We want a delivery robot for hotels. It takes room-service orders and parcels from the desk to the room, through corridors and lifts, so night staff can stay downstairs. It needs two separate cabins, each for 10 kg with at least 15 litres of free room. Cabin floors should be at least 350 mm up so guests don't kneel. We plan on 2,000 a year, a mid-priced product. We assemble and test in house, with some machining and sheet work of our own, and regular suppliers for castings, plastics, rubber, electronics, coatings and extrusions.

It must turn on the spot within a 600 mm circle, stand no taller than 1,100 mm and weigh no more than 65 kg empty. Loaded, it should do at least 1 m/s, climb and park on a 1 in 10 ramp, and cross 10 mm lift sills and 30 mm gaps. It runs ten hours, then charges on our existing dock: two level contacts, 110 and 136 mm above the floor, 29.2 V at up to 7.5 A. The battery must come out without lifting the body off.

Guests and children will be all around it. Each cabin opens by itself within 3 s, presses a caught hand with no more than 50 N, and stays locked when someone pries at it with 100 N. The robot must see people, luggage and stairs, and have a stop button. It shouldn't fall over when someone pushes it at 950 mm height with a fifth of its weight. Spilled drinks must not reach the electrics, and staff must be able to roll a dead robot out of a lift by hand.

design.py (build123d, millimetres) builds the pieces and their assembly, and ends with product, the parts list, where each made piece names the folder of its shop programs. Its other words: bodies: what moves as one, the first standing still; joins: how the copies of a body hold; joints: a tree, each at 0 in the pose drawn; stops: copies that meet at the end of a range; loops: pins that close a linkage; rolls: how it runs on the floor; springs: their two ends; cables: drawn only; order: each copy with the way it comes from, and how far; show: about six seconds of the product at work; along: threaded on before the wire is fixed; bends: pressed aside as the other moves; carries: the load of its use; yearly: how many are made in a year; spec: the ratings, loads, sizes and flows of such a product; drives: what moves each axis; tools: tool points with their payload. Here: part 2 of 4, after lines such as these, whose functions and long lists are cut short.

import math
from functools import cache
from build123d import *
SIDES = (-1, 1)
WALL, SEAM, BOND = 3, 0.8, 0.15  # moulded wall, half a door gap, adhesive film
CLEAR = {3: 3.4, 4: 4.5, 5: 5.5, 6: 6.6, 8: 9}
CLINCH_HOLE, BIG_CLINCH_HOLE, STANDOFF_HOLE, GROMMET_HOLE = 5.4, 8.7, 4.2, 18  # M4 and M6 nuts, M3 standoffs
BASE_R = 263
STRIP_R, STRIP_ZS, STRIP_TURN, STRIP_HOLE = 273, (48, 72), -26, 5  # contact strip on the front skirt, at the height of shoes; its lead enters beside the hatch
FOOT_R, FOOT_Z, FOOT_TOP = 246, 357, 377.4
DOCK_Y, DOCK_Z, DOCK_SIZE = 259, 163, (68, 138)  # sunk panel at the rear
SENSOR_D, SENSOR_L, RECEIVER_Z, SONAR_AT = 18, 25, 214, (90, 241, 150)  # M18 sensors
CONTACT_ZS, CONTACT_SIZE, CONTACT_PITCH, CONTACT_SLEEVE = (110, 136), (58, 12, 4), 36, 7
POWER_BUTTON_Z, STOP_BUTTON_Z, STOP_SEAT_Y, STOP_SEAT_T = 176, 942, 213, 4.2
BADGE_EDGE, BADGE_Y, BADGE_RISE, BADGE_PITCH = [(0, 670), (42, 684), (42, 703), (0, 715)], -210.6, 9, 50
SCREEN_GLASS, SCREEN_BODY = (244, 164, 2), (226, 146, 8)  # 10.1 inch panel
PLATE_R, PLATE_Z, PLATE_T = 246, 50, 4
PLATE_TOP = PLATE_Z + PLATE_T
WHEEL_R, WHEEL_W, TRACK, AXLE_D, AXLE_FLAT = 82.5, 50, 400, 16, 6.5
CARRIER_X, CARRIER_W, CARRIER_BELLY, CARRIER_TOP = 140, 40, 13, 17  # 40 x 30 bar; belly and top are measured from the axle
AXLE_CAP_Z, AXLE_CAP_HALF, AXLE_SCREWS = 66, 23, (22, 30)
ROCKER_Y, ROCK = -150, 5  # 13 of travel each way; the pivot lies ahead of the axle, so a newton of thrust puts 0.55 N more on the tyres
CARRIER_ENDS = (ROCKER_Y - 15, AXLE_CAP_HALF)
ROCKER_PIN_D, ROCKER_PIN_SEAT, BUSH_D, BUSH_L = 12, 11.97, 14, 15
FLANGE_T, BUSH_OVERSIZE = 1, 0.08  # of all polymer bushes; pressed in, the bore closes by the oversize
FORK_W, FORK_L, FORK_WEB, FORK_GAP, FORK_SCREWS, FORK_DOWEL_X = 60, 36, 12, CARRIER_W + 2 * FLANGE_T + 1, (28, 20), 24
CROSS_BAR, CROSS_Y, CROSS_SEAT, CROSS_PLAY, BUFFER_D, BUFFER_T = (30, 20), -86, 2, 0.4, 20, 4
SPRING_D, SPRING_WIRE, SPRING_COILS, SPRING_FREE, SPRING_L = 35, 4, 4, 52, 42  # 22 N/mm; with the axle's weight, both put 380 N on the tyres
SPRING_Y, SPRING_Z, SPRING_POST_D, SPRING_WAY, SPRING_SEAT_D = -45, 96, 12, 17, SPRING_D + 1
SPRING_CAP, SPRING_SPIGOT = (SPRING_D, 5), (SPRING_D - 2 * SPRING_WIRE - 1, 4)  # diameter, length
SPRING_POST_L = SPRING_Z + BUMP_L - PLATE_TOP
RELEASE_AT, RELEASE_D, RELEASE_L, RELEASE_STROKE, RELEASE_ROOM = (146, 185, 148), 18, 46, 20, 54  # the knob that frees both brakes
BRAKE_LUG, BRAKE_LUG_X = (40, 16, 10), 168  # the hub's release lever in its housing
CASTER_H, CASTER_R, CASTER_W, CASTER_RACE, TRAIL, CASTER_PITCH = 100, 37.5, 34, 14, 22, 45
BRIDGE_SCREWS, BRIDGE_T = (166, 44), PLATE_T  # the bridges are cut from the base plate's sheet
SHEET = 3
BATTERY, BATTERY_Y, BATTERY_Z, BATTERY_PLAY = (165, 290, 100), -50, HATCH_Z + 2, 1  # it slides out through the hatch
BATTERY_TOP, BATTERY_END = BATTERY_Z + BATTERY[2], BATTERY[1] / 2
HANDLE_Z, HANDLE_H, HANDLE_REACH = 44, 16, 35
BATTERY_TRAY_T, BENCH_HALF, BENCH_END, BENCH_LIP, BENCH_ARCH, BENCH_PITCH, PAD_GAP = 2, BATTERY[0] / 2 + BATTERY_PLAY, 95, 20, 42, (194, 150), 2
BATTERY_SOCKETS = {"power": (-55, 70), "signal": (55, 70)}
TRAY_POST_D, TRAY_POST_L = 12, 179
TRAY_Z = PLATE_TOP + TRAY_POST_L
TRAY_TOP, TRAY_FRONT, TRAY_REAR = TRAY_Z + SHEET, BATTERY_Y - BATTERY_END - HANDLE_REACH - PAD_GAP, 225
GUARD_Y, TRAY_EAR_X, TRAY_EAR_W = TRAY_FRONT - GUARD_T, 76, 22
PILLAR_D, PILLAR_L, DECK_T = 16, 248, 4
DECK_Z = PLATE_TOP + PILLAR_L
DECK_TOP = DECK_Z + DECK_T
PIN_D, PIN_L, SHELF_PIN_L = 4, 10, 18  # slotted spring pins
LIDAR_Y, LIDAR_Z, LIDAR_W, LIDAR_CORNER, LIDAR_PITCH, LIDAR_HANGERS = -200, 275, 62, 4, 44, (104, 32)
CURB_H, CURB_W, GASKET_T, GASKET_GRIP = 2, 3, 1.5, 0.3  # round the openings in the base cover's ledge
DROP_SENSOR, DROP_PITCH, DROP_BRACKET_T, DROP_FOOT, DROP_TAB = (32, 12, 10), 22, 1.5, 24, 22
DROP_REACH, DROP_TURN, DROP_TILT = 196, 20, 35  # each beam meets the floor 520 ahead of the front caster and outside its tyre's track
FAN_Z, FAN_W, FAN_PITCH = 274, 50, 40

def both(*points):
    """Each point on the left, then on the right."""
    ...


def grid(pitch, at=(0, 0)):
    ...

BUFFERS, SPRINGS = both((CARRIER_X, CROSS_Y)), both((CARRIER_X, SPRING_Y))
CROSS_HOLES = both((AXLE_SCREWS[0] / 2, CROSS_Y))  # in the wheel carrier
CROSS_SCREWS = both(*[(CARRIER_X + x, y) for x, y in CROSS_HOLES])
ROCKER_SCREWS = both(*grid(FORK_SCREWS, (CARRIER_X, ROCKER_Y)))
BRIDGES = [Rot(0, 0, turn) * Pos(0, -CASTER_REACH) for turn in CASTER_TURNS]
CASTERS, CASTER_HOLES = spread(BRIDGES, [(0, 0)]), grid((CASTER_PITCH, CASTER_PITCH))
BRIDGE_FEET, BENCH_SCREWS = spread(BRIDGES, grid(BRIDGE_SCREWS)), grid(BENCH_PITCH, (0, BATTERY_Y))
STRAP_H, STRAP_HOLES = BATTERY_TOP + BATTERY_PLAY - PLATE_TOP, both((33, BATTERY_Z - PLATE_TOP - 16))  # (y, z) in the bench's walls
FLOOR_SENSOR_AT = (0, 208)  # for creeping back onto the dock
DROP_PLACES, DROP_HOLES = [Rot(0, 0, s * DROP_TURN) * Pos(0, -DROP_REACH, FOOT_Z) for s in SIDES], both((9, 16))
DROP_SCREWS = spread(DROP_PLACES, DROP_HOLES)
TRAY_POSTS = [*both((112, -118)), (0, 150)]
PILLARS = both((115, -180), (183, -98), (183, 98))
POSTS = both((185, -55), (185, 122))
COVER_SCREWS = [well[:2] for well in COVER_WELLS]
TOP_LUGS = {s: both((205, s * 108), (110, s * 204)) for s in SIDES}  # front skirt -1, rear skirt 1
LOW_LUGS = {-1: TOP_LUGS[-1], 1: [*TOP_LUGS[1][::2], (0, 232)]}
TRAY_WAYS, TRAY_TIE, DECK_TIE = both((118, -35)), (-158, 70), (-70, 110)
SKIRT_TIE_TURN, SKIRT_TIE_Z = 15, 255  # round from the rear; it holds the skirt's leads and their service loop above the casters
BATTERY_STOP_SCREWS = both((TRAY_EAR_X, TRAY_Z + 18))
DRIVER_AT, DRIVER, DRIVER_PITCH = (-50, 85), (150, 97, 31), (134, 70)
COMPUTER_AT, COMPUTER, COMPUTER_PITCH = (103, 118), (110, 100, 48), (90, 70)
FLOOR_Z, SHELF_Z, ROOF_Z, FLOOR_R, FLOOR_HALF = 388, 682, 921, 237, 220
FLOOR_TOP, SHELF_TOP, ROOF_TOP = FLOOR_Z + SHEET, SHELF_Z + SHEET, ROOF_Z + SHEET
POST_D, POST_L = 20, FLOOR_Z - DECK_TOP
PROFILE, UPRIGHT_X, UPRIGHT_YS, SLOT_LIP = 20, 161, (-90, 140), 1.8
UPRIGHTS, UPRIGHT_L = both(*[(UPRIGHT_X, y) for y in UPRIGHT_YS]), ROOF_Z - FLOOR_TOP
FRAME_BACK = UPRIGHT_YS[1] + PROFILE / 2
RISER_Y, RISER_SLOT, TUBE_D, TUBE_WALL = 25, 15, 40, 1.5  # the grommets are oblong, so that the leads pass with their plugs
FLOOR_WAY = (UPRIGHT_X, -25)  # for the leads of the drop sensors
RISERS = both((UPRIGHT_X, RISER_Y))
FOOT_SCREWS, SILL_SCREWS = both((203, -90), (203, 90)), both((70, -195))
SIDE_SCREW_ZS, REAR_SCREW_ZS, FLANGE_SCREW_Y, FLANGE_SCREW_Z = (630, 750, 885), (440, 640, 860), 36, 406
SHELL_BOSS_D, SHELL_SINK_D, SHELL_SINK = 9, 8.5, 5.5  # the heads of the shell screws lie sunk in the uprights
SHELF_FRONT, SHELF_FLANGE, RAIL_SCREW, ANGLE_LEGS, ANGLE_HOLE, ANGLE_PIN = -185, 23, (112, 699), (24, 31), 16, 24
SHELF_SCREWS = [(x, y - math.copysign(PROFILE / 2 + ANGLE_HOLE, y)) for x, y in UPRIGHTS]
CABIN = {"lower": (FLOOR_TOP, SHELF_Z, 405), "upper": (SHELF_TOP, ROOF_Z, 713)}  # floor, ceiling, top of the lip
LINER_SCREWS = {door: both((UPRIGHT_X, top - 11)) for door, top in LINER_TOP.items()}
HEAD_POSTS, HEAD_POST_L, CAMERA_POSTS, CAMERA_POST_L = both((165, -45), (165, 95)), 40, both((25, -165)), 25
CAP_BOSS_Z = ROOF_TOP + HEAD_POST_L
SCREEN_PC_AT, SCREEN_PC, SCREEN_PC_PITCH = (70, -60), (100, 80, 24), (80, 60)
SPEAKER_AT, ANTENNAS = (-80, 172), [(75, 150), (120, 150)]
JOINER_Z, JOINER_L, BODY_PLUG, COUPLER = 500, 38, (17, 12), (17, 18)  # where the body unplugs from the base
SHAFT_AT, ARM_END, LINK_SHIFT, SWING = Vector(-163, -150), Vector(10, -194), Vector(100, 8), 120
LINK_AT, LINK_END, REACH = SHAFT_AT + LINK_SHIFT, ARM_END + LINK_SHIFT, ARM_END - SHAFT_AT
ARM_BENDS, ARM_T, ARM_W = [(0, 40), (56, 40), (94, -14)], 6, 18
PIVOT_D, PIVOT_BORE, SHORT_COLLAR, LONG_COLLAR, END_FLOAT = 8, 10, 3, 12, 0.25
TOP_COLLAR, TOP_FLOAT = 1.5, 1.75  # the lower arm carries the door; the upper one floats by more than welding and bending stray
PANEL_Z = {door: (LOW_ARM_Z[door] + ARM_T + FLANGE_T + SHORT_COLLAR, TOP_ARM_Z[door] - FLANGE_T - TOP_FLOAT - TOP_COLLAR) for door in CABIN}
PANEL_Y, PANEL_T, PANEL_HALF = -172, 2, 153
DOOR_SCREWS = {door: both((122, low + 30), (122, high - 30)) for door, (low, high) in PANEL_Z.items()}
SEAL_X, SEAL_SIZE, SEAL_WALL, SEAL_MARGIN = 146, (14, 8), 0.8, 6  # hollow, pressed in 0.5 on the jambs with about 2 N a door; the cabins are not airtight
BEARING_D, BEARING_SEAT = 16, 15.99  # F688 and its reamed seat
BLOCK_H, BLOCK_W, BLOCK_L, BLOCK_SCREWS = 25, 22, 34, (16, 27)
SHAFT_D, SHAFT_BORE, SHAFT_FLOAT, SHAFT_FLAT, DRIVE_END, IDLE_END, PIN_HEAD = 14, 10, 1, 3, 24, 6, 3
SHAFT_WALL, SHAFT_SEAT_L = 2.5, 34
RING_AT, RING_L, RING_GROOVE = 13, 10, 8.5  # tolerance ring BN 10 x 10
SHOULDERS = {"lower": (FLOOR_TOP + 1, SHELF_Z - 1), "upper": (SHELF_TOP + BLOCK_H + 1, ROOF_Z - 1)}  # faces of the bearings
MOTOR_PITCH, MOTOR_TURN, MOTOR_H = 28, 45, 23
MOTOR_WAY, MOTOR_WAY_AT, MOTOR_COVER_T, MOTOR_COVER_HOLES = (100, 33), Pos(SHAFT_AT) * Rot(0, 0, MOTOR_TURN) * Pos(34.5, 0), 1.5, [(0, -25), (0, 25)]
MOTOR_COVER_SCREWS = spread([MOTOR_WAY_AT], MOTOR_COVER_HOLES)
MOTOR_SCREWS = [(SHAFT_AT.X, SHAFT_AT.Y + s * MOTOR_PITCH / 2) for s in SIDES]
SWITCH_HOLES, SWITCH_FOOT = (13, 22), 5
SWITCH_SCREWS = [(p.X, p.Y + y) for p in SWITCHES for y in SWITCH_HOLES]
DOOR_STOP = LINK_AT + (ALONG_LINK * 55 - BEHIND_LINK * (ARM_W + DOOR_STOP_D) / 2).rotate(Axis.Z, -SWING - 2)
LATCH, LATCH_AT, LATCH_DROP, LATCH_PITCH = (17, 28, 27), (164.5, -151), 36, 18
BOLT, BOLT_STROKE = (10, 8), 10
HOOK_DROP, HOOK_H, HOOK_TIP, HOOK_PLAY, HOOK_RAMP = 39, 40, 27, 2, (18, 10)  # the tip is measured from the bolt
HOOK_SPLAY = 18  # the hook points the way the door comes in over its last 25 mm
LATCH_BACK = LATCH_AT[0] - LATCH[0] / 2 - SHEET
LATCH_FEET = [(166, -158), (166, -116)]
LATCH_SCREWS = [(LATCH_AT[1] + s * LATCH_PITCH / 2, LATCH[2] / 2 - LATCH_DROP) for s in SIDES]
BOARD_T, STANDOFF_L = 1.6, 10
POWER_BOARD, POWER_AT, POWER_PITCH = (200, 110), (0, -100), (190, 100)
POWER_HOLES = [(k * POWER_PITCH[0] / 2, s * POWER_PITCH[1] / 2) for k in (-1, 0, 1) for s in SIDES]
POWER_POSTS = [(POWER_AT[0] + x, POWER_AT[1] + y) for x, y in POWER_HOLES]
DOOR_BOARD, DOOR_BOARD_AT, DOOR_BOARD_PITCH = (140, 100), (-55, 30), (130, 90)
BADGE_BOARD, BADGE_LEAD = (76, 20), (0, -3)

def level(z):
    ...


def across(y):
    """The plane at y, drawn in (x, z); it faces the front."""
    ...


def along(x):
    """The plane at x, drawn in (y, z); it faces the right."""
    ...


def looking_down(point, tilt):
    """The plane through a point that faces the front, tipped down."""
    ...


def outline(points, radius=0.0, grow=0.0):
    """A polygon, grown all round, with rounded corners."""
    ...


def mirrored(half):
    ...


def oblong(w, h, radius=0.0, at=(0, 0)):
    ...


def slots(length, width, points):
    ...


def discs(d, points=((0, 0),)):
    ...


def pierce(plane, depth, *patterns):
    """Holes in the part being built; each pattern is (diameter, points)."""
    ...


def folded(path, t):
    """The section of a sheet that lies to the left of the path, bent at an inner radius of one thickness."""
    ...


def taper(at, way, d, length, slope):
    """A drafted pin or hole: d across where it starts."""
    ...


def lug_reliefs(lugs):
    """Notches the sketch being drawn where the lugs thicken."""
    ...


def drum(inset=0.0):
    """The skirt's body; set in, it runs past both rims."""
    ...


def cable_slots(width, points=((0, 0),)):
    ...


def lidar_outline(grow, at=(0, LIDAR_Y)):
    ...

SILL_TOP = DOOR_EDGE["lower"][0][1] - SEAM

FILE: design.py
def make_electronics_tray():
    """The rear flange takes the fan, the front ears the battery stop. With the battery out, the lidar drops between the ears and leaves by the hatch."""
    with BuildPart() as part:
        with BuildSketch():
            add(oblong(346, 336, 16, (0, 8)))
            for ear in both((TRAY_EAR_X, -185)):
                add(oblong(TRAY_EAR_W, 70, at=ear))
            add(oblong(FAN_W + 10, 50, at=(0, 190)))
            add(discs(GROMMET_HOLE, TRAY_WAYS), mode=Mode.SUBTRACT)
        extrude(amount=SHEET)
        for s in SIDES:
            extrude(along(s * TRAY_EAR_X) * folded([(TRAY_FRONT, 28), (TRAY_FRONT, 0), (TRAY_FRONT + 15, 0)], SHEET), TRAY_EAR_W / 2, both=True)
        extrude(Plane.YZ * folded([(TRAY_REAR - 15, 0), (TRAY_REAR, 0), (TRAY_REAR, FAN_Z - TRAY_Z + FAN_W / 2 + 1)], SHEET), FAN_W / 2 + 5, both=True)
        pierce(Plane.XY, SHEET, (CLEAR[6], TRAY_POSTS), (STANDOFF_HOLE, POWER_POSTS), (CLEAR[4], grid(DRIVER_PITCH, DRIVER_AT) + grid(COMPUTER_PITCH, COMPUTER_AT)))
        pierce(across(TRAY_FRONT), -SHEET, (CLINCH_HOLE, [(x, z - TRAY_Z) for x, z in BATTERY_STOP_SCREWS]))
        pierce(across(TRAY_REAR), SHEET, (FAN_W - 6, [(0, FAN_Z - TRAY_Z)]), (CLEAR[4], grid((FAN_PITCH, FAN_PITCH), (0, FAN_Z - TRAY_Z))))
    return part.part


def make_deck():
    with BuildPart() as part:
        with BuildSketch():
            Circle(PLATE_R)
            add(oblong(LIDAR_W + 4, LIDAR_W + 4, 4, (0, LIDAR_Y)), mode=Mode.SUBTRACT)
            add(cable_slots(GROMMET_HOLE, RISERS[1:]), mode=Mode.SUBTRACT)
            lug_reliefs(TOP_LUGS[-1] + TOP_LUGS[1])
        extrude(amount=DECK_T)
        pierce(Plane.XY, DECK_T, (CLEAR[6], PILLARS), (CLEAR[8], POSTS), (4, COVER_SCREWS + grid(LIDAR_HANGERS, (0, LIDAR_Y))), (PIN_D, TOP_LUGS[-1] + TOP_LUGS[1]))
    return part.part


def make_lidar_bracket():
    with BuildPart() as part:
        extrude(Plane.XZ * folded(mirrored([(62, 0), (36, 0), (36, LIDAR_Z - DECK_Z)]), 2), 28, both=True)
        pierce(Plane.XY, -40, (CLEAR[4], grid(LIDAR_HANGERS)), (CLEAR[3], grid((LIDAR_PITCH, LIDAR_PITCH))))
    return part.part


def make_floor():
    with BuildPart() as part:
        with BuildSketch():
            Circle(FLOOR_R)
            for s in SIDES:
                add(oblong(60, 130, 2, (s * (FLOOR_HALF + 20), 0)), mode=Mode.SUBTRACT)
        extrude(amount=SHEET)
        extrude(Plane.XZ * folded(mirrored([(-FLOOR_HALF, 28), (-FLOOR_HALF, 0)]), SHEET), 60, both=True)
        extrude(cable_slots(GROMMET_HOLE, RISERS), SHEET, mode=Mode.SUBTRACT)
        pierce(Plane.XY, SHEET, (CLEAR[8], POSTS), (CLEAR[5], UPRIGHTS), (CLEAR[4], FOOT_SCREWS), (BEARING_SEAT, [SHAFT_AT]), (3, SILL_SCREWS + MOTOR_SCREWS),
               (GROMMET_HOLE, [FLOOR_WAY]))
        pierce(along(-FLOOR_HALF), 2 * FLOOR_HALF, (CLEAR[4], both((FLANGE_SCREW_Y, FLANGE_SCREW_Z - FLOOR_Z))))
    return part.part


def make_motor_cover():
    with BuildPart() as part:
        extrude(oblong(MOTOR_WAY[0] + 4, 2 * MOTOR_COVER_HOLES[1][1] + 12, 16), MOTOR_COVER_T)
        pierce(Plane.XY, MOTOR_COVER_T, (CLEAR[4], MOTOR_COVER_HOLES))
    return part.part


DROP_KNEE = looking_down((0, 0, -DROP_BRACKET_T), DROP_TILT)
DROP_SEAT = looking_down(DROP_KNEE.from_local_coords((0, DROP_TAB - DROP_SENSOR[1] / 2)), DROP_TILT)


def make_drop_bracket():
    """Screwed under the foot ring; its tab aims a drop sensor out through the lidar's slot."""
    tip, t = DROP_KNEE.from_local_coords((0, DROP_TAB)), DROP_BRACKET_T
    with BuildPart() as part:
        extrude(Plane.YZ * folded([(tip.Y, tip.Z), (0, -t), (DROP_FOOT, -t)], t), DROP_SENSOR[0] / 2, both=True)
        pierce(Plane.XY, -t, (CLEAR[4], DROP_HOLES))
        pierce(DROP_SEAT, -t, (CLEAR[3], both((DROP_PITCH / 2, 0))))
    return part.part


CEILING_HOLES = (4, [LINK_AT]), (5, [DOOR_STOP]), (CLEAR[3], LATCH_FEET)  # two flush studs and the latch


def make_shelf():
    edge = UPRIGHT_X - PROFILE / 2 - 0.5
    with BuildPart() as part:
        with BuildSketch():
            RectangleRounded(360, -2 * SHELF_FRONT, 48)
            add(oblong(254, 20, 1.5, (0, SHELF_FRONT)), mode=Mode.SUBTRACT)
            for x, y in UPRIGHTS:
                add(oblong(60, PROFILE + 1, 1.5, (math.copysign(edge + 30, x), y)), mode=Mode.SUBTRACT)
            add(cable_slots(GROMMET_HOLE, RISERS), mode=Mode.SUBTRACT)
        extrude(amount=SHEET)
        extrude(Plane.YZ * folded([(SHELF_FRONT, SHELF_FLANGE), (SHELF_FRONT, 0), (SHELF_FRONT + 15, 0)], SHEET), 122, both=True)
        pierce(Plane.XY, SHEET, (BEARING_SEAT, [SHAFT_AT]), (3, SWITCH_SCREWS), (CLINCH_HOLE, [SHAFT_AT + (0, y) for y in BLOCK_SCREWS]))
        pierce(Plane.XY, SHEET, (CLEAR[4], SHELF_SCREWS), *CEILING_HOLES)
        pierce(across(SHELF_FRONT), -SHEET, (CLEAR[4], both((RAIL_SCREW[0], RAIL_SCREW[1] - SHELF_Z))))
    return part.part


def make_shelf_bracket():
    """A pin in the upright sets its height, and so the shelf's."""
    with BuildPart() as part:
        extrude(Plane.YZ * folded([(ANGLE_LEGS[0], 0), (0, 0), (0, -ANGLE_LEGS[1])], SHEET), PROFILE / 2 - 1, both=True)
        pierce(Plane.XY, -SHEET, (CLINCH_HOLE, [(0, ANGLE_HOLE)]))
        pierce(Plane.XZ, -SHEET, (CLEAR[4], [(0, -ANGLE_HOLE)]), (PIN_D + 0.2, [(0, -ANGLE_PIN)]))
    return part.part


SPEAKER_SCREWS = [(SPEAKER_AT[0] + s * 25, SPEAKER_AT[1]) for s in SIDES]


def make_roof():
    with BuildPart() as part:
        extrude(oblong(384, 390, 60), SHEET)
        extrude(oblong(120, 40, 4, (0, STOP_SEAT_Y - STOP_SEAT_T - 20)), SHEET)  # backs the rear shell under the stop button
        pierce(Plane.XY, SHEET, (CLEAR[5], UPRIGHTS), (CLEAR[4], HEAD_POSTS), (CLEAR[3], SPEAKER_SCREWS + grid(SCREEN_PC_PITCH, SCREEN_PC_AT)),
               (BEARING_SEAT, [SHAFT_AT]), (3, SWITCH_SCREWS + MOTOR_SCREWS), *CEILING_HOLES, (STANDOFF_HOLE, grid(DOOR_BOARD_PITCH, DOOR_BOARD_AT)))
        extrude(cable_slots(GROMMET_HOLE, RISERS), SHEET, mode=Mode.SUBTRACT)
    return part.part


def door_carrier(door):
    """The door's inner panel; its flanges take the pivots. The ramp that lifts the latch's bolt is on its hook, out of a card's reach."""
    low, high = PANEL_Z[door]
    height, front, way = high - low, ARM_END.Y - 9, Vector(0, 1).rotate(Axis.Z, -HOOK_SPLAY)
    with BuildPart() as part:
        extrude(Plane.YZ * folded([(front, 0), (PANEL_Y, 0), (PANEL_Y, height), (front, height)], PANEL_T), PANEL_HALF, both=True)
        for s in SIDES:
            extrude(outline([(s * 90, front), (s * 125, front + 7), (s * PANEL_HALF, front + 19), (s * PANEL_HALF, front)]), height, mode=Mode.SUBTRACT)
        hook = Plane((*LATCH_AT, CABIN[door][1] - HOOK_DROP - low), way, way.rotate(Axis.Z, -90)).offset(PANEL_T / 2)  # its outer face, from the bolt to the tip
        root, tip = (tuple(hook.origin + way * reach)[:2] for reach in ((PANEL_Y - PANEL_T - hook.origin.Y) / way.Y, HOOK_TIP))
        extrude(level(hook.origin.Z) * folded([(PANEL_HALF - 5, PANEL_Y - PANEL_T), root, tip], PANEL_T), -HOOK_H)
        extrude(hook * outline([(HOOK_TIP, 0), (HOOK_TIP - HOOK_RAMP[0], 0), (HOOK_TIP, -HOOK_RAMP[1])]), -PANEL_T, mode=Mode.SUBTRACT)
        fillet(part.edges().filter_by(Axis(hook.origin, hook.z_dir)).group_by(Axis.Y)[-1], 2)
        extrude(hook * oblong(BOLT[1] + 2 * HOOK_PLAY, 18, 1), -PANEL_T, mode=Mode.SUBTRACT)
        pierce(Plane.XY, height, (CLINCH_HOLE, [ARM_END]))
        pierce(level(height), -PANEL_T, (CLINCH_HOLE, [LINK_END]))
        for x, z in DOOR_SCREWS[door]:  # slots, to set the gaps
            extrude(across(PANEL_Y) * Pos(x, z - low) * Rot(0, 0, 90) * slots(8, 5, [(0, 0)]), PANEL_T, mode=Mode.SUBTRACT)
    return part.part


def make_lower_door_carrier():
    return door_carrier("lower")


def make_upper_door_carrier():
    return door_carrier("upper")


def make_door_arm():
    """A goose neck that reaches round the jamb. It leaves its hub rearward, so that no gap closes on a finger."""
    with BuildPart() as part:
        with BuildSketch():
            with BuildLine():
                FilletPolyline((0, 0), *ARM_BENDS, REACH, radius=20)
                offset(amount=ARM_W / 2)
            make_face()
        extrude(amount=ARM_T, dir=(0, 0, 1))
        extrude(discs(SHAFT_D + 12), ARM_T)
        pierce(Plane.XY, ARM_T, (SHAFT_D + 0.2, [(0, 0)]), (PIVOT_BORE, [REACH]))
    return part.part

def make_guide_link():
    with BuildPart() as part:
        with BuildSketch():
            SlotCenterPoint(REACH / 2, REACH, ARM_W)
        extrude(amount=SHEET, dir=(0, 0, 1))
        pierce(Plane.XY, SHEET, (PIVOT_BORE, [(0, 0), REACH]))
    return part.part


def make_latch_bracket():
    with BuildPart() as part:
        extrude(across(LATCH_AT[1] - LATCH[1] / 2) * folded([(LATCH_BACK + 20, 0), (LATCH_BACK, 0), (LATCH_BACK, -LATCH_DROP + 2)], SHEET), -56)
        pierce(Plane.XY, -SHEET, (3, LATCH_FEET))
        pierce(along(LATCH_BACK), SHEET, (CLEAR[3], LATCH_SCREWS))
    return part.part


CAMERA_BODY, CAMERA_PITCH, CAMERA_LENS = (90, 14, 10), 45, (0, -228, 947)
CAMERA_TILT = 58  # with 29 degrees each way, it sees the floor from 15 mm before the skirt to 1.7 m
CAMERA_SEAT = looking_down(CAMERA_LENS, CAMERA_TILT).offset(-CAMERA_BODY[2])
CAMERA_FOOT_Z = CAP_BOSS_Z - CAMERA_POST_L - 1.5


def make_camera_bracket():
    top = CAMERA_SEAT.origin + CAMERA_SEAT.y_dir * 6
    knee = CAMERA_SEAT.origin + CAMERA_SEAT.y_dir * ((CAMERA_FOOT_Z - CAMERA_SEAT.origin.Z) / CAMERA_SEAT.y_dir.Z)
    with BuildPart() as part:
        extrude(Plane.YZ * folded([(top.Y, top.Z), (knee.Y, knee.Z), (CAMERA_POSTS[0][1] + 8, knee.Z)], 1.5), 33, both=True)
        pierce(level(CAMERA_FOOT_Z), 1.5, (CLEAR[4], CAMERA_POSTS))
        pierce(CAMERA_SEAT, -1.5, (CLEAR[3], both((CAMERA_PITCH / 2, 0))))
    return part.part


def make_charging_contact():
    with BuildPart() as part:
        extrude(slots(*CONTACT_SIZE[:2], [(0, 0)]), CONTACT_SIZE[2])
        pierce(Plane.XY, CONTACT_SIZE[2], (4, both((CONTACT_PITCH / 2, 0))))
    return part.part


# Turned, milled and sawn pieces

TAP_DEPTH = {5: 20, 6: 20, 8: 24}  # drilled depth of each blind thread
LEAD_IN = 0.5


def tapped_bar(d, length, thread):
    with BuildPart() as part:
        extrude(discs(d), length)
        chamfer(part.edges().filter_by(GeomType.CIRCLE), LEAD_IN)
        pierce(Plane.XY, TAP_DEPTH[thread], (thread, [(0, 0)]))
        pierce(level(length), -TAP_DEPTH[thread], (thread, [(0, 0)]))
    return part.part


JOURNAL_D, PIVOT_FIT_D = PIVOT_D - 0.02, PIVOT_D - 0.05


def make_tray_post():
    return tapped_bar(TRAY_POST_D, TRAY_POST_L, 6)


def make_pillar():
    return tapped_bar(PILLAR_D, PILLAR_L, 6)


def make_post():
    return tapped_bar(POST_D, POST_L, 8)


def make_spring_post():
    return tapped_bar(SPRING_POST_D, SPRING_POST_L, 6)


PLUG_D = SHAFT_BORE - 0.04
PIN_COLLAR = [(9.7, 0, 1), (SHAFT_D, 1, PIN_HEAD)]  # (diameter, from, to), measured from the bearing's face into the shaft
DRIVE_PIN = [(JOURNAL_D, -DRIVE_END, 0), *PIN_COLLAR, (PLUG_D, PIN_HEAD, 33)]
IDLE_PIN = [(JOURNAL_D, -IDLE_END, 0), *PIN_COLLAR, (PLUG_D, PIN_HEAD, 18)]
GROOVE = RING_GROOVE, RING_AT - 0.2, RING_AT + RING_L + 0.2


def shaft_pin(steps):
    with BuildPart() as part:
        for d, start, stop in steps:
            extrude(level(start) * discs(d), stop - start)
        rims = part.edges().filter_by(GeomType.CIRCLE).sort_by(Axis.Z)
        chamfer([rims[0], rims[-1]], LEAD_IN)
    return part.part


def make_idle_pin():
    return shaft_pin(IDLE_PIN)


def make_drive_pin():
    """The motor drives its flat; its groove holds the ring that drives the shaft."""
    d, start, stop = GROOVE
    with BuildPart() as part:
        add(shaft_pin(DRIVE_PIN))
        add(level(start) * sleeve(d, (SHAFT_D, stop - start)), mode=Mode.SUBTRACT)
        extrude(level(-DRIVE_END) * oblong(4, 10, at=(SHAFT_FLAT + 2, 0)), DRIVE_END - IDLE_END, mode=Mode.SUBTRACT)
    return part.part


def shaft_length(door):
    return SHOULDERS[door][1] - SHOULDERS[door][0] - SHAFT_FLOAT - 2 * PIN_HEAD


def door_shaft(door):
    length = shaft_length(door)
    with BuildPart() as part:
        add(sleeve(SHAFT_D - 2 * SHAFT_WALL, (SHAFT_D, length)))
        pierce(Plane.XY, SHAFT_SEAT_L, (SHAFT_BORE, [(0, 0)]))
        pierce(level(length), -SHAFT_SEAT_L, (SHAFT_BORE, [(0, 0)]))
        ends = part.edges().filter_by(GeomType.CIRCLE).group_by(Axis.Z)
        chamfer([ends[k].sort_by(SortBy.RADIUS)[0] for k in (0, -1)], LEAD_IN)
    return part.part


def make_lower_shaft():
    return door_shaft("lower")


def make_upper_shaft():
    return door_shaft("upper")


def sleeve(bore, *steps):
    """A round piece from z = 0 up, in steps of (diameter, length)."""
    with BuildPart() as part:
        z = 0
        for d, length in steps:
            extrude(level(z) * discs(d), length)
            z += length
        if bore:
            pierce(Plane.XY, z, (bore, [(0, 0)]))
    return part.part


PIVOTS = {"arm": (SHORT_COLLAR, FLANGE_T + ARM_T + 2 * END_FLOAT), "top": (TOP_COLLAR, FLANGE_T + ARM_T + 2 * TOP_FLOAT),
          "link": (LONG_COLLAR, FLANGE_T + SHEET + 2 * END_FLOAT)}  # collar, journal
COLLAR_D, PIVOT_HOLE, PIVOT_MOUTH = 12, 5, 8  # the play on the M4 screw sets the door flush


def pivot(kind):
    with BuildPart() as part:
        add(sleeve(PIVOT_HOLE, (COLLAR_D, PIVOTS[kind][0]), (PIVOT_FIT_D, PIVOTS[kind][1])))
        chamfer(part.edges().group_by(Axis.Z)[-1].sort_by(SortBy.LENGTH)[-1], 0.3)
    return part.part


def make_arm_pivot():
    return pivot("arm")


def make_top_pivot():
    return pivot("top")


def make_link_pivot():
    """Its countersink catches the anchor stud."""
    with BuildPart() as part:
        add(pivot("link"))
        chamfer(part.edges().group_by(Axis.Z)[0].sort_by(SortBy.LENGTH)[0], (PIVOT_MOUTH - PIVOT_HOLE) / 2)
    return part.part


def make_spring_cap():
    with BuildPart() as part:
        add(sleeve(CLEAR[6], SPRING_CAP, SPRING_SPIGOT))
        chamfer(part.edges().group_by(Axis.Z)[-1].sort_by(SortBy.LENGTH)[-1], 0.3)
    return part.part


def make_spring():
    return sleeve(SPRING_D - 2 * SPRING_WIRE, (SPRING_D, SPRING_L))


CAP_SEAT, CAP_GAP, CROSS_SLOT, SPRING_SEAT = AXLE_CAP_HALF + 2, 0.5, CROSS_BAR[0] + CROSS_PLAY, SPRING_Z - WHEEL_R


def make_wheel_carrier():
    """A trailing arm. From the front: the pivot, the cross bar's slot, the spring's seat and the axle's."""
    front, rear = CARRIER_ENDS
    with BuildPart() as part:
        extrude(level(-CARRIER_BELLY) * oblong(CARRIER_W, rear - front, at=(0, (front + rear) / 2)), CARRIER_BELLY + CARRIER_TOP)
        pierce(along(-CARRIER_W / 2), CARRIER_W, (BUSH_D, [(ROCKER_Y, 0)]))
        chamfer(part.edges(Select.LAST).filter_by(GeomType.CIRCLE), LEAD_IN)
        pierce(along(-CARRIER_W / 2), CARRIER_W, (AXLE_D, [(0, 0)]))
        for y, width, z in ((0, 2 * CAP_SEAT, CAP_GAP), (CROSS_Y, CROSS_SLOT, CROSS_SEAT)):
            extrude(level(z) * oblong(CARRIER_W, width, at=(0, y)), -z - CARRIER_BELLY, mode=Mode.SUBTRACT)
        pierce(level(SPRING_SEAT), CARRIER_TOP, (SPRING_SEAT_D, [(0, SPRING_Y)]))
        pierce(level(CARRIER_TOP), -CARRIER_TOP - CARRIER_BELLY, (6, grid(AXLE_SCREWS)), (CLEAR[6], CROSS_HOLES), (SPRING_WAY, [(0, SPRING_Y)]))
    return part.part


CROSS_L, CROSS_THREADS = 2 * CARRIER_X + CARRIER_W, [(x, 0) for x, _ in CROSS_SCREWS]


def make_cross_bar():
    """Makes one axle of both carriers: pushed from the side, the robot leans on the far tyre with both springs."""
    with BuildPart() as part:
        extrude(oblong(CROSS_L, CROSS_BAR[0]), CROSS_BAR[1])
        pierce(Plane.XY, CROSS_BAR[1], (6, CROSS_THREADS))
    return part.part


FORK_FOOT, FORK_DOWEL = PLATE_TOP - WHEEL_R, (PIN_D + 0.1, 8)  # below the pivot; diameter and depth of the dowels' holes


def fork_section():
    """Drawn in (z, x)."""
    half = [(FORK_W / 2, FORK_FOOT), (FORK_W / 2, CARRIER_BELLY), (FORK_GAP / 2, CARRIER_BELLY), (FORK_GAP / 2, FORK_FOOT + FORK_WEB)]
    return outline([(z, x) for x, z in mirrored(half)], 1)


def make_rocker_block():
    """A fork in one piece, so that both seats of the pin are reamed in line."""
    with BuildPart() as part:
        extrude(Plane.ZX * fork_section(), FORK_L / 2, both=True)
        pierce(along(-FORK_W / 2), FORK_W, (ROCKER_PIN_SEAT, [(0, 0)]))
        chamfer(part.faces().sort_by(Axis.X)[-1].inner_wires()[0].edges(), LEAD_IN)
        pierce(level(FORK_FOOT), FORK_WEB, (6, grid(FORK_SCREWS)))
        pierce(level(FORK_FOOT), FORK_DOWEL[1], (FORK_DOWEL[0], both((FORK_DOWEL_X, 0))))
    return part.part


def axle_cap_section():
    low = AXLE_CAP_Z - WHEEL_R
    return outline(mirrored([(AXLE_CAP_HALF, low), (AXLE_CAP_HALF, -1.5), (AXLE_D / 2 + 0.3, -1.5), (AXLE_D / 2 + 0.3, -AXLE_FLAT)]), 1)


def make_axle_cap():
    with BuildPart() as part:
        extrude(Plane.YZ * axle_cap_section(), CARRIER_W / 2, both=True)
        pierce(Plane.XY, AXLE_CAP_Z - WHEEL_R, (CLEAR[6], grid(AXLE_SCREWS)))
    return part.part


def upright_section():
    """20 x 20 profile with two opposite 5 mm slots; the shells' bosses bear on a closed face."""
    face, lip = PROFILE / 2, PROFILE / 2 - SLOT_LIP
    slot = outline(mirrored([(2.6, face + 1), (2.6, lip), (5.5, lip), (5.5, 6.8), (2.6, 3.9)]))
    hollow = outline(mirrored([(5.5, lip), (5.5, 6.8), (3.7, 5)]))
    with BuildSketch() as sketch:
        RectangleRounded(PROFILE, PROFILE, 1.5)
        for void, turn in ((slot, 0), (hollow, 90)):
            with PolarLocations(0, 2, turn):
                add(void, mode=Mode.SUBTRACT)
        Circle(2.1, mode=Mode.SUBTRACT)
    return sketch.sketch


def make_upright():
    with BuildPart() as part:
        extrude(upright_section(), UPRIGHT_L)
        pierce(Plane.XY, TAP_DEPTH[5], (5, [(0, 0)]))
        pierce(level(UPRIGHT_L), -TAP_DEPTH[5], (5, [(0, 0)]))
        for d, depth in ((CLEAR[4], PROFILE), (SHELL_SINK_D, SHELL_SINK)):
            pierce(along(-PROFILE / 2), depth, (d, [(0, z - FLOOR_TOP) for z in SIDE_SCREW_ZS]))
        pierce(across(PROFILE / 2), PROFILE, (PIN_D, [(0, SHELF_Z - ANGLE_PIN - FLOOR_TOP)]))
    return part.part


def make_cable_tube():
    return sleeve(TUBE_D - 2 * TUBE_WALL, (TUBE_D, POST_L))


def block_section():
    return Rot(0, 0, 90) * slots(BLOCK_L + BLOCK_W / 2, BLOCK_W, [((BLOCK_L - BLOCK_W / 2) / 2, 0)])


def make_bearing_block():
    with BuildPart() as part:
        extrude(block_section(), BLOCK_H)
        pierce(Plane.XY, BLOCK_H, (BEARING_SEAT, [(0, 0)]))
        chamfer(part.faces().sort_by(Axis.Z)[-1].inner_wires()[0].edges(), 0.3)
        pierce(Plane.XY, BLOCK_H, (CLEAR[4], [(0, y) for y in BLOCK_SCREWS]))
    return part.part


def seal_length(door):
    return PANEL_Z[door][1] - PANEL_Z[door][0] - 2 * SEAL_MARGIN


def slab(w, h, t, radius=0.0):
    with BuildPart() as part:
        extrude(oblong(w, h, radius), t)
    return part.part


def seal_section():
    with BuildSketch() as sketch:
        RectangleRounded(*SEAL_SIZE, 3.5)
        offset(amount=-SEAL_WALL, mode=Mode.SUBTRACT)
    return sketch.sketch


def door_seal(door):
    with BuildPart() as part:
        extrude(seal_section(), seal_length(door))
    return part.part


def make_lower_door_seal():
    return door_seal("lower")


def make_upper_door_seal():
    return door_seal("upper")


BATTERY_PAD = (50, 20, 3)  # on the battery stop: it presses only once that is screwed on


def make_battery_pad():
    return slab(*BATTERY_PAD)


GASKET_EDGES = (1 + CURB_W, -GASKET_GRIP)  # outer and inner, from the lidar's side


def make_lidar_gasket():
    """Stuck on the base cover's curb; the lidar is pushed through it."""
    with BuildPart() as part:
        for grow, mode in zip(GASKET_EDGES, (Mode.ADD, Mode.SUBTRACT)):
            extrude(lidar_outline(grow, (0, 0)), GASKET_T, mode=mode)
    return part.part


def board(size, holes):
    with BuildPart() as part:
        extrude(oblong(*size, 2), BOARD_T)
        pierce(Plane.XY, BOARD_T, (3.2, holes))
    return part.part


def make_power_board():
    return board(POWER_BOARD, POWER_HOLES)


def make_door_board():
    return board(DOOR_BOARD, grid(DOOR_BOARD_PITCH))


def make_badge_board():
    return board(BADGE_BOARD, both((BADGE_PITCH / 2, 0)))


# Bought units

def make_guide_bush():
    return sleeve(ROCKER_PIN_D + 0.06 + BUSH_OVERSIZE, (20, FLANGE_T), (BUSH_D + BUSH_OVERSIZE, BUSH_L - FLANGE_T))


def make_rocker_pin():
    with BuildPart() as part:
        extrude(discs(ROCKER_PIN_D), FORK_W)
        chamfer(part.edges().filter_by(GeomType.CIRCLE), 1.2)
    return part.part


def make_pivot_bush():
    return sleeve(PIVOT_D + BUSH_OVERSIZE, (15, FLANGE_T), (PIVOT_BORE + BUSH_OVERSIZE, SHEET))


def make_hub_stator():
    tip = CARRIER_X - CARRIER_W / 2 - TRACK / 2
    with BuildPart() as part:
        with Locations((0, 0, tip)):
            add(sleeve(0, (AXLE_D, CARRIER_W), (20, -tip - CARRIER_W - 14), (108, 28), (15, 6)))
        extrude(level(tip) * oblong(4, AXLE_D, at=(AXLE_FLAT + 2, 0)), CARRIER_W, mode=Mode.SUBTRACT)
        extrude(level(BRAKE_LUG_X - TRACK / 2) * oblong(*BRAKE_LUG[:2], 4, (-BRAKE_LUG[0] / 2, 0)), BRAKE_LUG[2] / 2, both=True)
        pierce(level(tip), 30, (8, [(0, 0)]))
    return part.part


def make_hub_rotor():
    with BuildPart() as part:
        revolve(Plane.XZ * outline([(10.05, -25), (22, -25), (28, -21), (66, -21), (66, 21), (28, 21), (22, 25), (0, 25), (0, 20.1), (7.55, 20.1),
                                    (7.55, 14.1), (54.5, 15), (54.5, -15), (10.05, -14.1)]), Axis.Z)
        with BuildSketch(level(-21)), PolarLocations(59, 6):
            Circle(3.5)
        extrude(amount=-2)
    return part.part


def make_tyre():
    with BuildPart() as part:
        with BuildSketch(Plane.XZ) as section:
            add(outline([(66, -WHEEL_W / 2), (WHEEL_R, -WHEEL_W / 2), (WHEEL_R, WHEEL_W / 2), (66, WHEEL_W / 2)]))
            fillet(section.vertices().group_by(Axis.X)[-1], 9)
            with Locations(*[(WHEEL_R, z) for z in (-8, 8)]):
                Rectangle(4, 3, mode=Mode.SUBTRACT)
        revolve(axis=Axis.Z)
    return part.part


def make_release_barrel():
    with BuildPart() as part:
        with Locations((0, 0, -RELEASE_L)):
            add(sleeve(0, (RELEASE_D, RELEASE_L), (RELEASE_D + 6, 2)))
        with Locations((0, 0, -RELEASE_STROKE - 16)):
            add(sleeve(0, (12.2, RELEASE_STROKE + 4), (8.1, 14)), mode=Mode.SUBTRACT)
    return part.part


def make_release_knob():
    with BuildPart() as part:
        with Locations((0, 0, -RELEASE_STROKE - 16)):
            add(sleeve(0, (12, 4), (8, RELEASE_STROKE + 24), (30, 9)))
        fillet(part.edges().filter_by(GeomType.CIRCLE).group_by(SortBy.RADIUS)[-1], 3)
    return part.part


def make_caster_plate():
    with BuildPart() as part:
        extrude(oblong(60, 60, 6), -2.5)
        extrude(discs(42), -CASTER_RACE)
        with Locations((0, 0, -CASTER_RACE - 6.5)):
            add(sleeve(0, (20, 2.4), (12, 5)))
        pierce(Plane.XY, -2.5, (CLEAR[6], CASTER_HOLES))
    return part.part


def make_caster_fork():
    top, half = CASTER_H - CASTER_RACE, CASTER_W / 2 + 0.3
    with BuildPart() as part:
        extrude(Plane.YZ * outline([(20, top), (-24, top), (-TRAIL - 9, CASTER_R - 9), (-TRAIL + 7, CASTER_R - 9), (20, top - 10)], 3), half + 2.5, both=True)
        extrude(oblong(2 * half, 100), top - 4, mode=Mode.SUBTRACT)
        pierce(level(top), -4, (12.1, [(0, 0)]))
        extrude(Plane.YZ * discs(8, [(-TRAIL, CASTER_R)]), half + 5, both=True)
    return part.part


def make_caster_wheel():
    with BuildPart() as part:
        Cylinder(CASTER_R, CASTER_W)
        fillet(part.edges().filter_by(GeomType.CIRCLE), 5)
        Hole(4.05)
    return part.part


def make_door_motor():
    """Its recess centres it on the outer ring of the shaft's bearing."""
    with BuildPart() as part:
        extrude(oblong(52, 30, 5, (12, 0)), MOTOR_H)
        extrude(along(38) * discs(22, [(0, 12)]), 34)
        extrude(along(72) * discs(20, [(0, 12)]), 10)
        add(sleeve(0, (BEARING_D + 0.03, 1.5), (14.1, 7.9), (22.2, 6.2), (14.1, 7.4)), mode=Mode.SUBTRACT)
        chamfer(part.faces().sort_by(Axis.Z)[0].inner_wires()[0].edges(), 0.3)
        pierce(Plane.XY, MOTOR_H, (CLEAR[3], MOTOR_HOLES))
    return part.part


MOTOR_HOLES = grid((MOTOR_PITCH / math.sqrt(2),) * 2)


def make_door_motor_output():
    with BuildPart() as part:
        with Locations((0, 0, 2.3)):
            add(sleeve(0, (14, 7.2), (22, 6), (14, 7)))
        with BuildSketch():
            Circle(PIVOT_D / 2 + 0.025)
            add(oblong(4, 10, at=(SHAFT_FLAT + 2.03, 0)), mode=Mode.SUBTRACT)
        extrude(amount=MOTOR_H, mode=Mode.SUBTRACT)
        add(taper((0, 0, 2.3), (0, 0, 1), PIVOT_D + 1.5, 2, -1), mode=Mode.SUBTRACT)
    return part.part


def make_tolerance_ring():
    with BuildPart() as part:
        add(sleeve(RING_GROOVE - 0.05, (SHAFT_BORE + 0.05, RING_L)))
        extrude(oblong(SHAFT_BORE, 1, at=(SHAFT_BORE / 2, 0)), RING_L, mode=Mode.SUBTRACT)
    return part.part


def spring_pin(length):
    with BuildPart() as part:
        add(sleeve(PIN_D - 1.6, (PIN_D + 0.08, length)))
        extrude(oblong(PIN_D, 0.6, at=(PIN_D / 2, 0)), length, mode=Mode.SUBTRACT)
    return part.part


def make_latch():
    with BuildPart() as part:
        extrude(oblong(*LATCH[:2], 1), LATCH[2])
        extrude(oblong(BOLT[0] + 0.2, BOLT[1] + 0.2), 8, mode=Mode.SUBTRACT)
        extrude(level(8) * oblong(BOLT[0] + 2.2, BOLT[1] + 2.2), BOLT_STROKE + 4, mode=Mode.SUBTRACT)
        pierce(along(-LATCH[0] / 2), 5, (3, both((LATCH_PITCH / 2, LATCH[2] / 2))))
    return part.part


def make_latch_bolt():
    """Square-ended: a card in the door gap finds no ramp."""
    with BuildPart() as part:
        extrude(level(8) * oblong(*BOLT), -8 - BOLT_STROKE)
        extrude(level(8) * oblong(BOLT[0] + 2, BOLT[1] + 2), 4)
    return part.part


def make_tie_mount():
    with BuildPart() as part:
        extrude(oblong(19, 19, 2), 2)
        extrude(Plane.XZ * oblong(10, 11, 3, (0, 6.5)), 1.8, both=True)
        extrude(Plane.XZ * oblong(8, 9, 2, (0, 6.5)), 1.8, both=True, mode=Mode.SUBTRACT)
    return part.part


def finned_case(size, pitch, thread, fins):
    with BuildPart() as part:
        extrude(oblong(*size[:2], 3), size[2])
        with BuildSketch(level(size[2])), GridLocations(9, 1, fins, 1):
            Rectangle(5, size[1])
        extrude(amount=-5, mode=Mode.SUBTRACT)
        extrude(across(-size[1] / 2) * oblong(size[0] - 16, 12, at=(0, 11)), PORTS)  # row of sockets
        pierce(Plane.XY, 8, (thread, grid(pitch)))
    return part.part


PORTS = 6


def make_battery():
    with BuildPart() as part:
        extrude(oblong(*BATTERY[:2], 6), BATTERY[2])
        fillet(part.edges().filter_by(Plane.XY), 3)
        extrude(across(-BATTERY_END) * oblong(28, 14, 2, BATTERY_SOCKETS["power"]), PORTS)
        extrude(across(-BATTERY_END) * oblong(18, 10, 2, BATTERY_SOCKETS["signal"]), PORTS)
        extrude(level(HANDLE_Z) * folded(mirrored([(36, -BATTERY_END), (36, 3 - BATTERY_END - HANDLE_REACH)]), 3), HANDLE_H / 2, both=True)
    return part.part


def make_contact_strip():
    """A soft edge that follows the front skirt's rolled rim."""
    low, high = STRIP_ZS
    with BuildPart() as part:
        revolve(Plane.XZ * outline([(240, low), (STRIP_R - 7, low), (STRIP_R, low + 14), (STRIP_R, high), (240, high)], 3), Axis.Z)
        add(drum(-BOND), mode=Mode.SUBTRACT)
        split(bisect_by=Plane((0, -SEAM / 2, 0), z_dir=(0, -1, 0)))
    return part.part


def make_lidar():
    with BuildPart() as part:
        extrude(oblong(LIDAR_W, LIDAR_W, LIDAR_CORNER), 54)
        chamfer(part.edges().group_by(Axis.Z)[-1], 0.5)
        add(taper((0, 0, 54), (0, 0, 1), 56, 26, -0.15))
        fillet(part.edges().sort_by(Axis.Z)[-1], 2)
        pierce(Plane.XY, 8, (3, grid((LIDAR_PITCH, LIDAR_PITCH))))
    return part.part


def make_fan():
    with BuildPart() as part:
        with BuildSketch():
            RectangleRounded(FAN_W, FAN_W, 4)
            Circle(FAN_W / 2 - 1.5, mode=Mode.SUBTRACT)
            Circle(11)
            with PolarLocations(16.5, 7):
                Rectangle(15, 4, rotation=20)
        extrude(amount=15)
        pierce(Plane.XY, 15, (CLEAR[4], grid((FAN_PITCH, FAN_PITCH))))
    return part.part


def make_depth_camera():
    with BuildPart() as part:
        extrude(slots(*CAMERA_BODY[:2], [(0, 0)]), CAMERA_BODY[2])
        pierce(level(CAMERA_BODY[2]), -1, (9, both((32, 0), (11, 0))))
        pierce(Plane.XY, 6, (3, both((CAMERA_PITCH / 2, 0))))
    return part.part


def make_drop_sensor():
    with BuildPart() as part:
        extrude(oblong(*DROP_SENSOR[:2], 2), DROP_SENSOR[2])
        pierce(level(DROP_SENSOR[2]), -0.5, (7, both((5, 0))))
        pierce(Plane.XY, 6, (3, both((DROP_PITCH / 2, 0))))
    return part.part


def make_side_camera():
    with BuildPart() as part:
        extrude(oblong(16, 46, 3, (-2, 7)), 8, both=True)
    return part.part


def make_screen():
    with BuildPart() as part:
        extrude(oblong(*SCREEN_GLASS[:2], 10), SCREEN_GLASS[2])
        extrude(oblong(*SCREEN_BODY[:2], 3), -SCREEN_BODY[2])
    return part.part


def make_speaker():
    with BuildPart() as part:
        extrude(oblong(70, 30, 3), 30)
        extrude(across(15) * slots(56, 22, [(0, 15)]), 2, mode=Mode.SUBTRACT)
        pierce(Plane.XY, 8, (3, both((25, 0))))
    return part.part


def make_end_switch():
    with BuildPart() as part:
        extrude(oblong(16, 16, 1), 11.5)
        extrude(oblong(16, 35, 1, (0, 9.5)), SWITCH_FOOT)
        pierce(Plane.XY, SWITCH_FOOT, (3.2, [(0, y) for y in SWITCH_HOLES]))
    return part.part


def barrel_sensor():
    with BuildPart() as part:
        with Locations((0, 0, -SENSOR_L)):
            add(sleeve(0, (SENSOR_D, SENSOR_L), (SENSOR_D + 4, 2)))
        pierce(level(2), -0.5, (14, [(0, 0)]))
    return part.part


def joiner(w, t):
    """An inline socket with its plug and catch; it lies on its adhesive pad."""
    with BuildPart() as part:
        extrude(oblong(w, JOINER_L, 1), t)
        extrude(level(t) * oblong(4, 12, at=(0, 6)), 2)
    return part.part


def make_stop_button():
    with BuildPart() as part:
        with Locations((0, 0, -40)):
            add(sleeve(0, (20, 24), (22, 16), (30, 6), (18, 6), (38, 11)))
        fillet(part.edges().sort_by(Axis.Z)[-1], 6)
    return part.part


def make_power_button():
    with BuildPart() as part, Locations((0, 0, -30)):
        add(sleeve(0, (16, 16), (19, 14), (22, 1.5), (15, 0.5)))
    return part.part


def nut(d, flats, height):
    with BuildPart() as part:
        with BuildSketch():
            RegularPolygon(flats / 2, 6, major_radius=False)
        extrude(amount=height)
        if d:
            pierce(Plane.XY, height, (d, [(0, 0)]))
    return part.part


def hex_standoff(length):
    """M4 male above, M4 female below."""
    with BuildPart() as part:
        add(nut(0, 7, length))
        extrude(level(length) * discs(4), 6)
        pierce(Plane.XY, 10, (4, [(0, 0)]))
    return part.part


def make_slot_nut():
    with BuildPart() as part:
        extrude(Plane.XZ * outline(mirrored([(2.4, 1), (2.4, 0), (5, 0), (5, -1.4), (3.2, -3.2)])), 6, both=True)
        Hole(2)
    return part.part


def make_ring_terminal():
    with BuildPart() as part:
        extrude(slots(22, 9, [(6.5, 0)]), 1)
        extrude(oblong(8, 5, 1, (12, 0)), 5)
        pierce(Plane.XY, 1, (4.3, [(0, 0)]))
    return part.part


def make_strain_relief():
    with BuildPart() as part, Locations((0, 0, -2)):
        add(sleeve(7, (19, 2), (GROMMET_HOLE, SHEET), (21.6, 2)))
    return part.part


def grommet(t):
    with BuildPart() as part:
        for width, z, height in ((19, -2, 2), (GROMMET_HOLE, 0, t), (21.6, t, 2)):
            extrude(level(z) * cable_slots(width), height)
        extrude(level(-2) * cable_slots(15), t + 4, mode=Mode.SUBTRACT)
    return part.part


def sunk(shape, depth):
    with BuildPart() as part, Locations((0, 0, -depth)):
        add(shape)
    return part.part


HEADS = {"ISO4762": {3: (5.5, 3, 2.5), 4: (7, 4, 3), 5: (8.5, 5, 4), 6: (10, 6, 5), 8: (13, 8, 6)},  # diameter, height, key
         "ISO7380": {3: (5.7, 1.65, 2), 4: (7.6, 2.2, 2.5), 6: (10.5, 3.3, 4)},
         "TAPPING": {2.9: (5.5, 2.4, 2), 4.2: (8, 3.5, 3)}}


@cache
def screw(name):
    standard, size = name.split()
    d, length = map(float, size.lstrip("M").split("x"))
    head, height, key = HEADS[standard][d]
    rim, crown = {"ISO4762": (0.9, 0.9), "ISO7380": (0.25, 0.55), "TAPPING": (0.6, 0.65)}[standard]
    tip, point = (0.1 * d, 0.8 * d) if standard == "TAPPING" else (0.4 * d, 0.1 * d)
    with BuildPart() as part:
        revolve(Plane.XZ * outline([(0, -length), (tip, -length), (d / 2, point - length), (d / 2, 0), (head / 2, 0), (head / 2, rim * height),
                                    (crown * head / 2, height), (0, height)]), Axis.Z)
        add(level(height / 2) * nut(0, key, height), mode=Mode.SUBTRACT)
    return part.part


# Where the copies stand

UP, DOWN, FRONT, BACK, RIGHT, LEFT = (0, 0, 1), (0, 0, -1), (0, -1, 0), (0, 1, 0), (1, 0, 0), (-1, 0, 0)
DOORS, HANDS = tuple(CABIN), {-1: "left", 1: "right"}


def at(point, way=UP):
    """A copy's place: its z axis points that way."""
    return Plane(point, DOWN if way[0] else RIGHT, way).location


def on(points, z, way=UP):
    return [at((*tuple(p)[:2], z), way) for p in points]


def facing(points, y, way):
    return [at((x, y, z), way) for x, z in points]


def raised(places, height):
    return [place * Pos(0, 0, height) for place in places]


CASTER_BOLTS = [place * Pos(*p, CASTER_H) for place in BRIDGES for p in CASTER_HOLES]
HUBS = [at((s * TRACK / 2, 0, WHEEL_R), (s, 0, 0)) for s in SIDES]
CARRIERS, ROCKERS = on(both((CARRIER_X, 0)), WHEEL_R), on(both((CARRIER_X, ROCKER_Y)), WHEEL_R)
ROCKER_BUSHES = [place * at((s * (CARRIER_W / 2 + FLANGE_T), 0, 0), (-s, 0, 0)) for place in ROCKERS for s in SIDES]
ARM_PIVOTS = [place for door in DOORS for z, way in zip(PANEL_Z[door], (DOWN, UP)) for place in on([ARM_END], z, way)]
LINK_PIVOTS = [place for door in DOORS for place in on([LINK_END], PANEL_Z[door][1]) + on([LINK_AT], CABIN[door][1], DOWN)]
PIVOT_KINDS = ["arm", "top"] * 2 + ["link"] * 4
PIVOT_BUSHES = [place * Pos(0, 0, PIVOTS[kind][0] + play)  # the door's weight lies on its lower arm
                for place, kind, play in zip(ARM_PIVOTS + LINK_PIVOTS, PIVOT_KINDS, [0, TOP_FLOAT] * 2 + [END_FLOAT, 0] * 2)]
PIVOT_WASHERS = [place * Pos(0, 0, sum(PIVOTS[kind])) for place, kind in zip(ARM_PIVOTS + LINK_PIVOTS, PIVOT_KINDS)]
BEARINGS = [place for door in DOORS for z, way in zip(SHOULDERS[door], (DOWN, UP)) for place in on([SHAFT_AT], z, way)]

LOW_ENDS, TOP_ENDS = ([place * Rot(180, 0, 0) * Pos(0, 0, play) for place in BEARINGS[k::2]] for k, play in enumerate((0, SHAFT_FLOAT)))
DRIVE_PINS, IDLE_PINS = [LOW_ENDS[0], TOP_ENDS[1]], [TOP_ENDS[0], LOW_ENDS[1]]
CEILINGS = [CABIN[door][1] for door in DOORS]
LATCHES = [Pos(*LATCH_AT, z - LATCH_DROP) for z in CEILINGS]
BLOCK_BOLTS = [SHAFT_AT + (0, y) for y in BLOCK_SCREWS]
FAN_BOLTS = grid((FAN_PITCH, FAN_PITCH), (0, FAN_Z))
STRAP_SEATS = [at((s * BENCH_HALF, BATTERY_Y + y, PLATE_TOP + z), (s, 0, 0)) for s in SIDES for y, z in STRAP_HOLES]
CLINCH_NUTS = ([place * Rot(180, 0, 0) for place in raised(ARM_PIVOTS + LINK_PIVOTS[::2], -PANEL_T)] + on(SHELF_SCREWS, SHELF_Z - SHEET, DOWN)
               + on(BLOCK_BOLTS, SHELF_Z, DOWN) + facing(BATTERY_STOP_SCREWS, TRAY_FRONT + SHEET, BACK)
               + [place * Rot(180, 0, 0) for place in raised(STRAP_SEATS, -BATTERY_TRAY_T)])
MOTORS = on([SHAFT_AT], FLOOR_Z, DOWN) + on([SHAFT_AT], ROOF_TOP)
SHELF_BRACKETS = [Pos(x, y, SHELF_Z) * Rot(0, 0, 180 * (y > 0)) * Pos(0, PROFILE / 2) for x, y in UPRIGHTS]
SHELF_TABS = [place * at((0, 0, -ANGLE_HOLE), BACK) for place in SHELF_BRACKETS]
REAR_WELLS = facing(both(*[(UPRIGHT_X, z) for z in REAR_SCREW_ZS]), FRAME_BACK, BACK)
LINER_EARS = facing(LINER_SCREWS["lower"] + LINER_SCREWS["upper"], FRAME_BACK, BACK)
CONTACT_BOLTS = {s: facing([(s * CONTACT_PITCH / 2, z) for z in CONTACT_ZS], DOCK_Y - WALL, FRONT) for s in SIDES}
STANDOFFS = on(POWER_POSTS, TRAY_Z) + on(grid(DOOR_BOARD_PITCH, DOOR_BOARD_AT), ROOF_Z)
POWER_BUTTON, STOP_BUTTON = at((0, DOCK_Y, POWER_BUTTON_Z), BACK), at((0, STOP_SEAT_Y, STOP_BUTTON_Z), BACK)
RECEIVER, SONARS, FLOOR_EYE = at((0, DOCK_Y, RECEIVER_Z), BACK), [at(p, BACK) for p in both(SONAR_AT)], at((*FLOOR_SENSOR_AT, PLATE_Z), DOWN)
DROP_EYES, RELEASE = [place * DROP_SEAT.location for place in DROP_PLACES], at(RELEASE_AT, BACK)
SKIRT_TIE = Rot(0, 0, SKIRT_TIE_TURN) * at((0, BASE_R - WALL - BOND, SKIRT_TIE_Z), FRONT) * Rot(0, 0, 90)
STRIP_WAY = Rot(0, 0, STRIP_TURN) * at((0, -BASE_R, sum(STRIP_ZS) / 2), BACK)
SPRING_TOP = SPRING_Z + SPRING_L + SPRING_CAP[1]
JOINERS = [at((UPRIGHT_X, y - s * PROFILE / 2, JOINER_Z), (0, -s, 0)) for s, y in zip(SIDES, UPRIGHT_YS)]

SCREWS = {  # machine screws without a lock nut have a locking patch
    "Caster screw": ("ISO4762 M6x16", raised(CASTER_BOLTS[:8], BRIDGE_T) + raised(CASTER_BOLTS[8:10], BRIDGE_T + SHEET) + raised(CASTER_BOLTS[10:], BRIDGE_T)),
    "Cross bar screw": ("ISO4762 M6x30", on(CROSS_SCREWS, WHEEL_R + CARRIER_TOP)),
    "Spring post screw": ("ISO7380 M6x16", on(SPRINGS, PLATE_Z, DOWN)),
    "Spring cap screw": ("ISO4762 M6x25", on(SPRINGS, SPRING_TOP)),
    "Bridge screw": ("ISO4762 M6x16", on(BRIDGE_FEET, PLATE_TOP + BRIDGE_T)),
    "Rocker screw": ("ISO7380 M6x16", on(ROCKER_SCREWS, PLATE_Z, DOWN)),
    "Tray screw": ("ISO7380 M6x16", on(TRAY_POSTS, PLATE_Z, DOWN) + on(TRAY_POSTS, TRAY_TOP)),
    "Pillar screw": ("ISO7380 M6x16", on(PILLARS, PLATE_Z, DOWN) + on(PILLARS, DECK_TOP)),
    "Axle screw": ("ISO4762 M6x30", on([p for s in SIDES for p in grid(AXLE_SCREWS, (s * CARRIER_X, 0))], AXLE_CAP_Z, DOWN)),
    "Bench screw": ("ISO7380 M4x6", on(BENCH_SCREWS, PLATE_TOP + BATTERY_TRAY_T)),
    "Strap screw": ("ISO7380 M4x8", raised(STRAP_SEATS, BATTERY_TRAY_T)),
    "Battery stop screw": ("ISO4762 M4x8", facing(BATTERY_STOP_SCREWS, GUARD_Y, FRONT)),
    "Case screw": ("ISO7380 M4x8", on(grid(DRIVER_PITCH, DRIVER_AT) + grid(COMPUTER_PITCH, COMPUTER_AT), TRAY_Z, DOWN)),
    "Board screw": ("ISO4762 M3x6", raised(STANDOFFS, STANDOFF_L + BOARD_T)),
    "Fan screw": ("ISO7380 M4x25", facing(FAN_BOLTS, TRAY_REAR, BACK)),
    "Lidar screw": ("ISO4762 M3x8", on(grid((LIDAR_PITCH, LIDAR_PITCH), (0, LIDAR_Y)), LIDAR_Z - 2, DOWN)),
    "Hanger screw": ("ISO7380 M4x6", on(grid(LIDAR_HANGERS, (0, LIDAR_Y)), DECK_Z - 2, DOWN)),
    "Post screw": ("ISO4762 M8x20", on(POSTS, DECK_Z, DOWN) + on(POSTS, FLOOR_TOP)),
    "Skirt foot screw": ("ISO7380 M4x8", on(LOW_LUGS[-1] + LOW_LUGS[1], PLATE_Z - WALL, DOWN)),
    "Cover screw": ("ISO7380 M4x8", on(COVER_SCREWS, DECK_TOP + WALL)),
    "Contact screw": ("ISO7380 M4x8", raised(CONTACT_BOLTS[-1] + CONTACT_BOLTS[1], 1)),
    "Upright screw": ("ISO4762 M5x16", on(UPRIGHTS, FLOOR_Z, DOWN) + on(UPRIGHTS, ROOF_TOP)),
    "Foot ring screw": ("TAPPING 4.2x16", on(FOOT_SCREWS, FLOOR_TOP)),
    "Sill screw": ("ISO7380 M3x8", on(SILL_SCREWS, SILL_TOP)),
    "Drop bracket screw": ("ISO7380 M4x8", on(DROP_SCREWS, FOOT_Z - DROP_BRACKET_T, DOWN)),
    "Drop sensor screw": ("ISO7380 M3x6", [place * at((s * DROP_PITCH / 2, 0, -DROP_BRACKET_T), DOWN) for place in DROP_EYES for s in SIDES]),
    "Motor screw": ("ISO4762 M3x30", on(MOTOR_SCREWS, FLOOR_Z - MOTOR_H, DOWN) + on(MOTOR_SCREWS, ROOF_TOP + MOTOR_H)),
    "Motor cover screw": ("ISO7380 M4x8", on(MOTOR_COVER_SCREWS, FOOT_Z - MOTOR_COVER_T, DOWN)),
    "Angle screw": ("ISO4762 M4x8", raised(SHELF_TABS, SHEET)),
    "Shelf screw": ("ISO7380 M4x8", on(SHELF_SCREWS, SHELF_TOP)),
    "Block screw": ("ISO4762 M4x30", on(BLOCK_BOLTS, SHELF_TOP + BLOCK_H)),
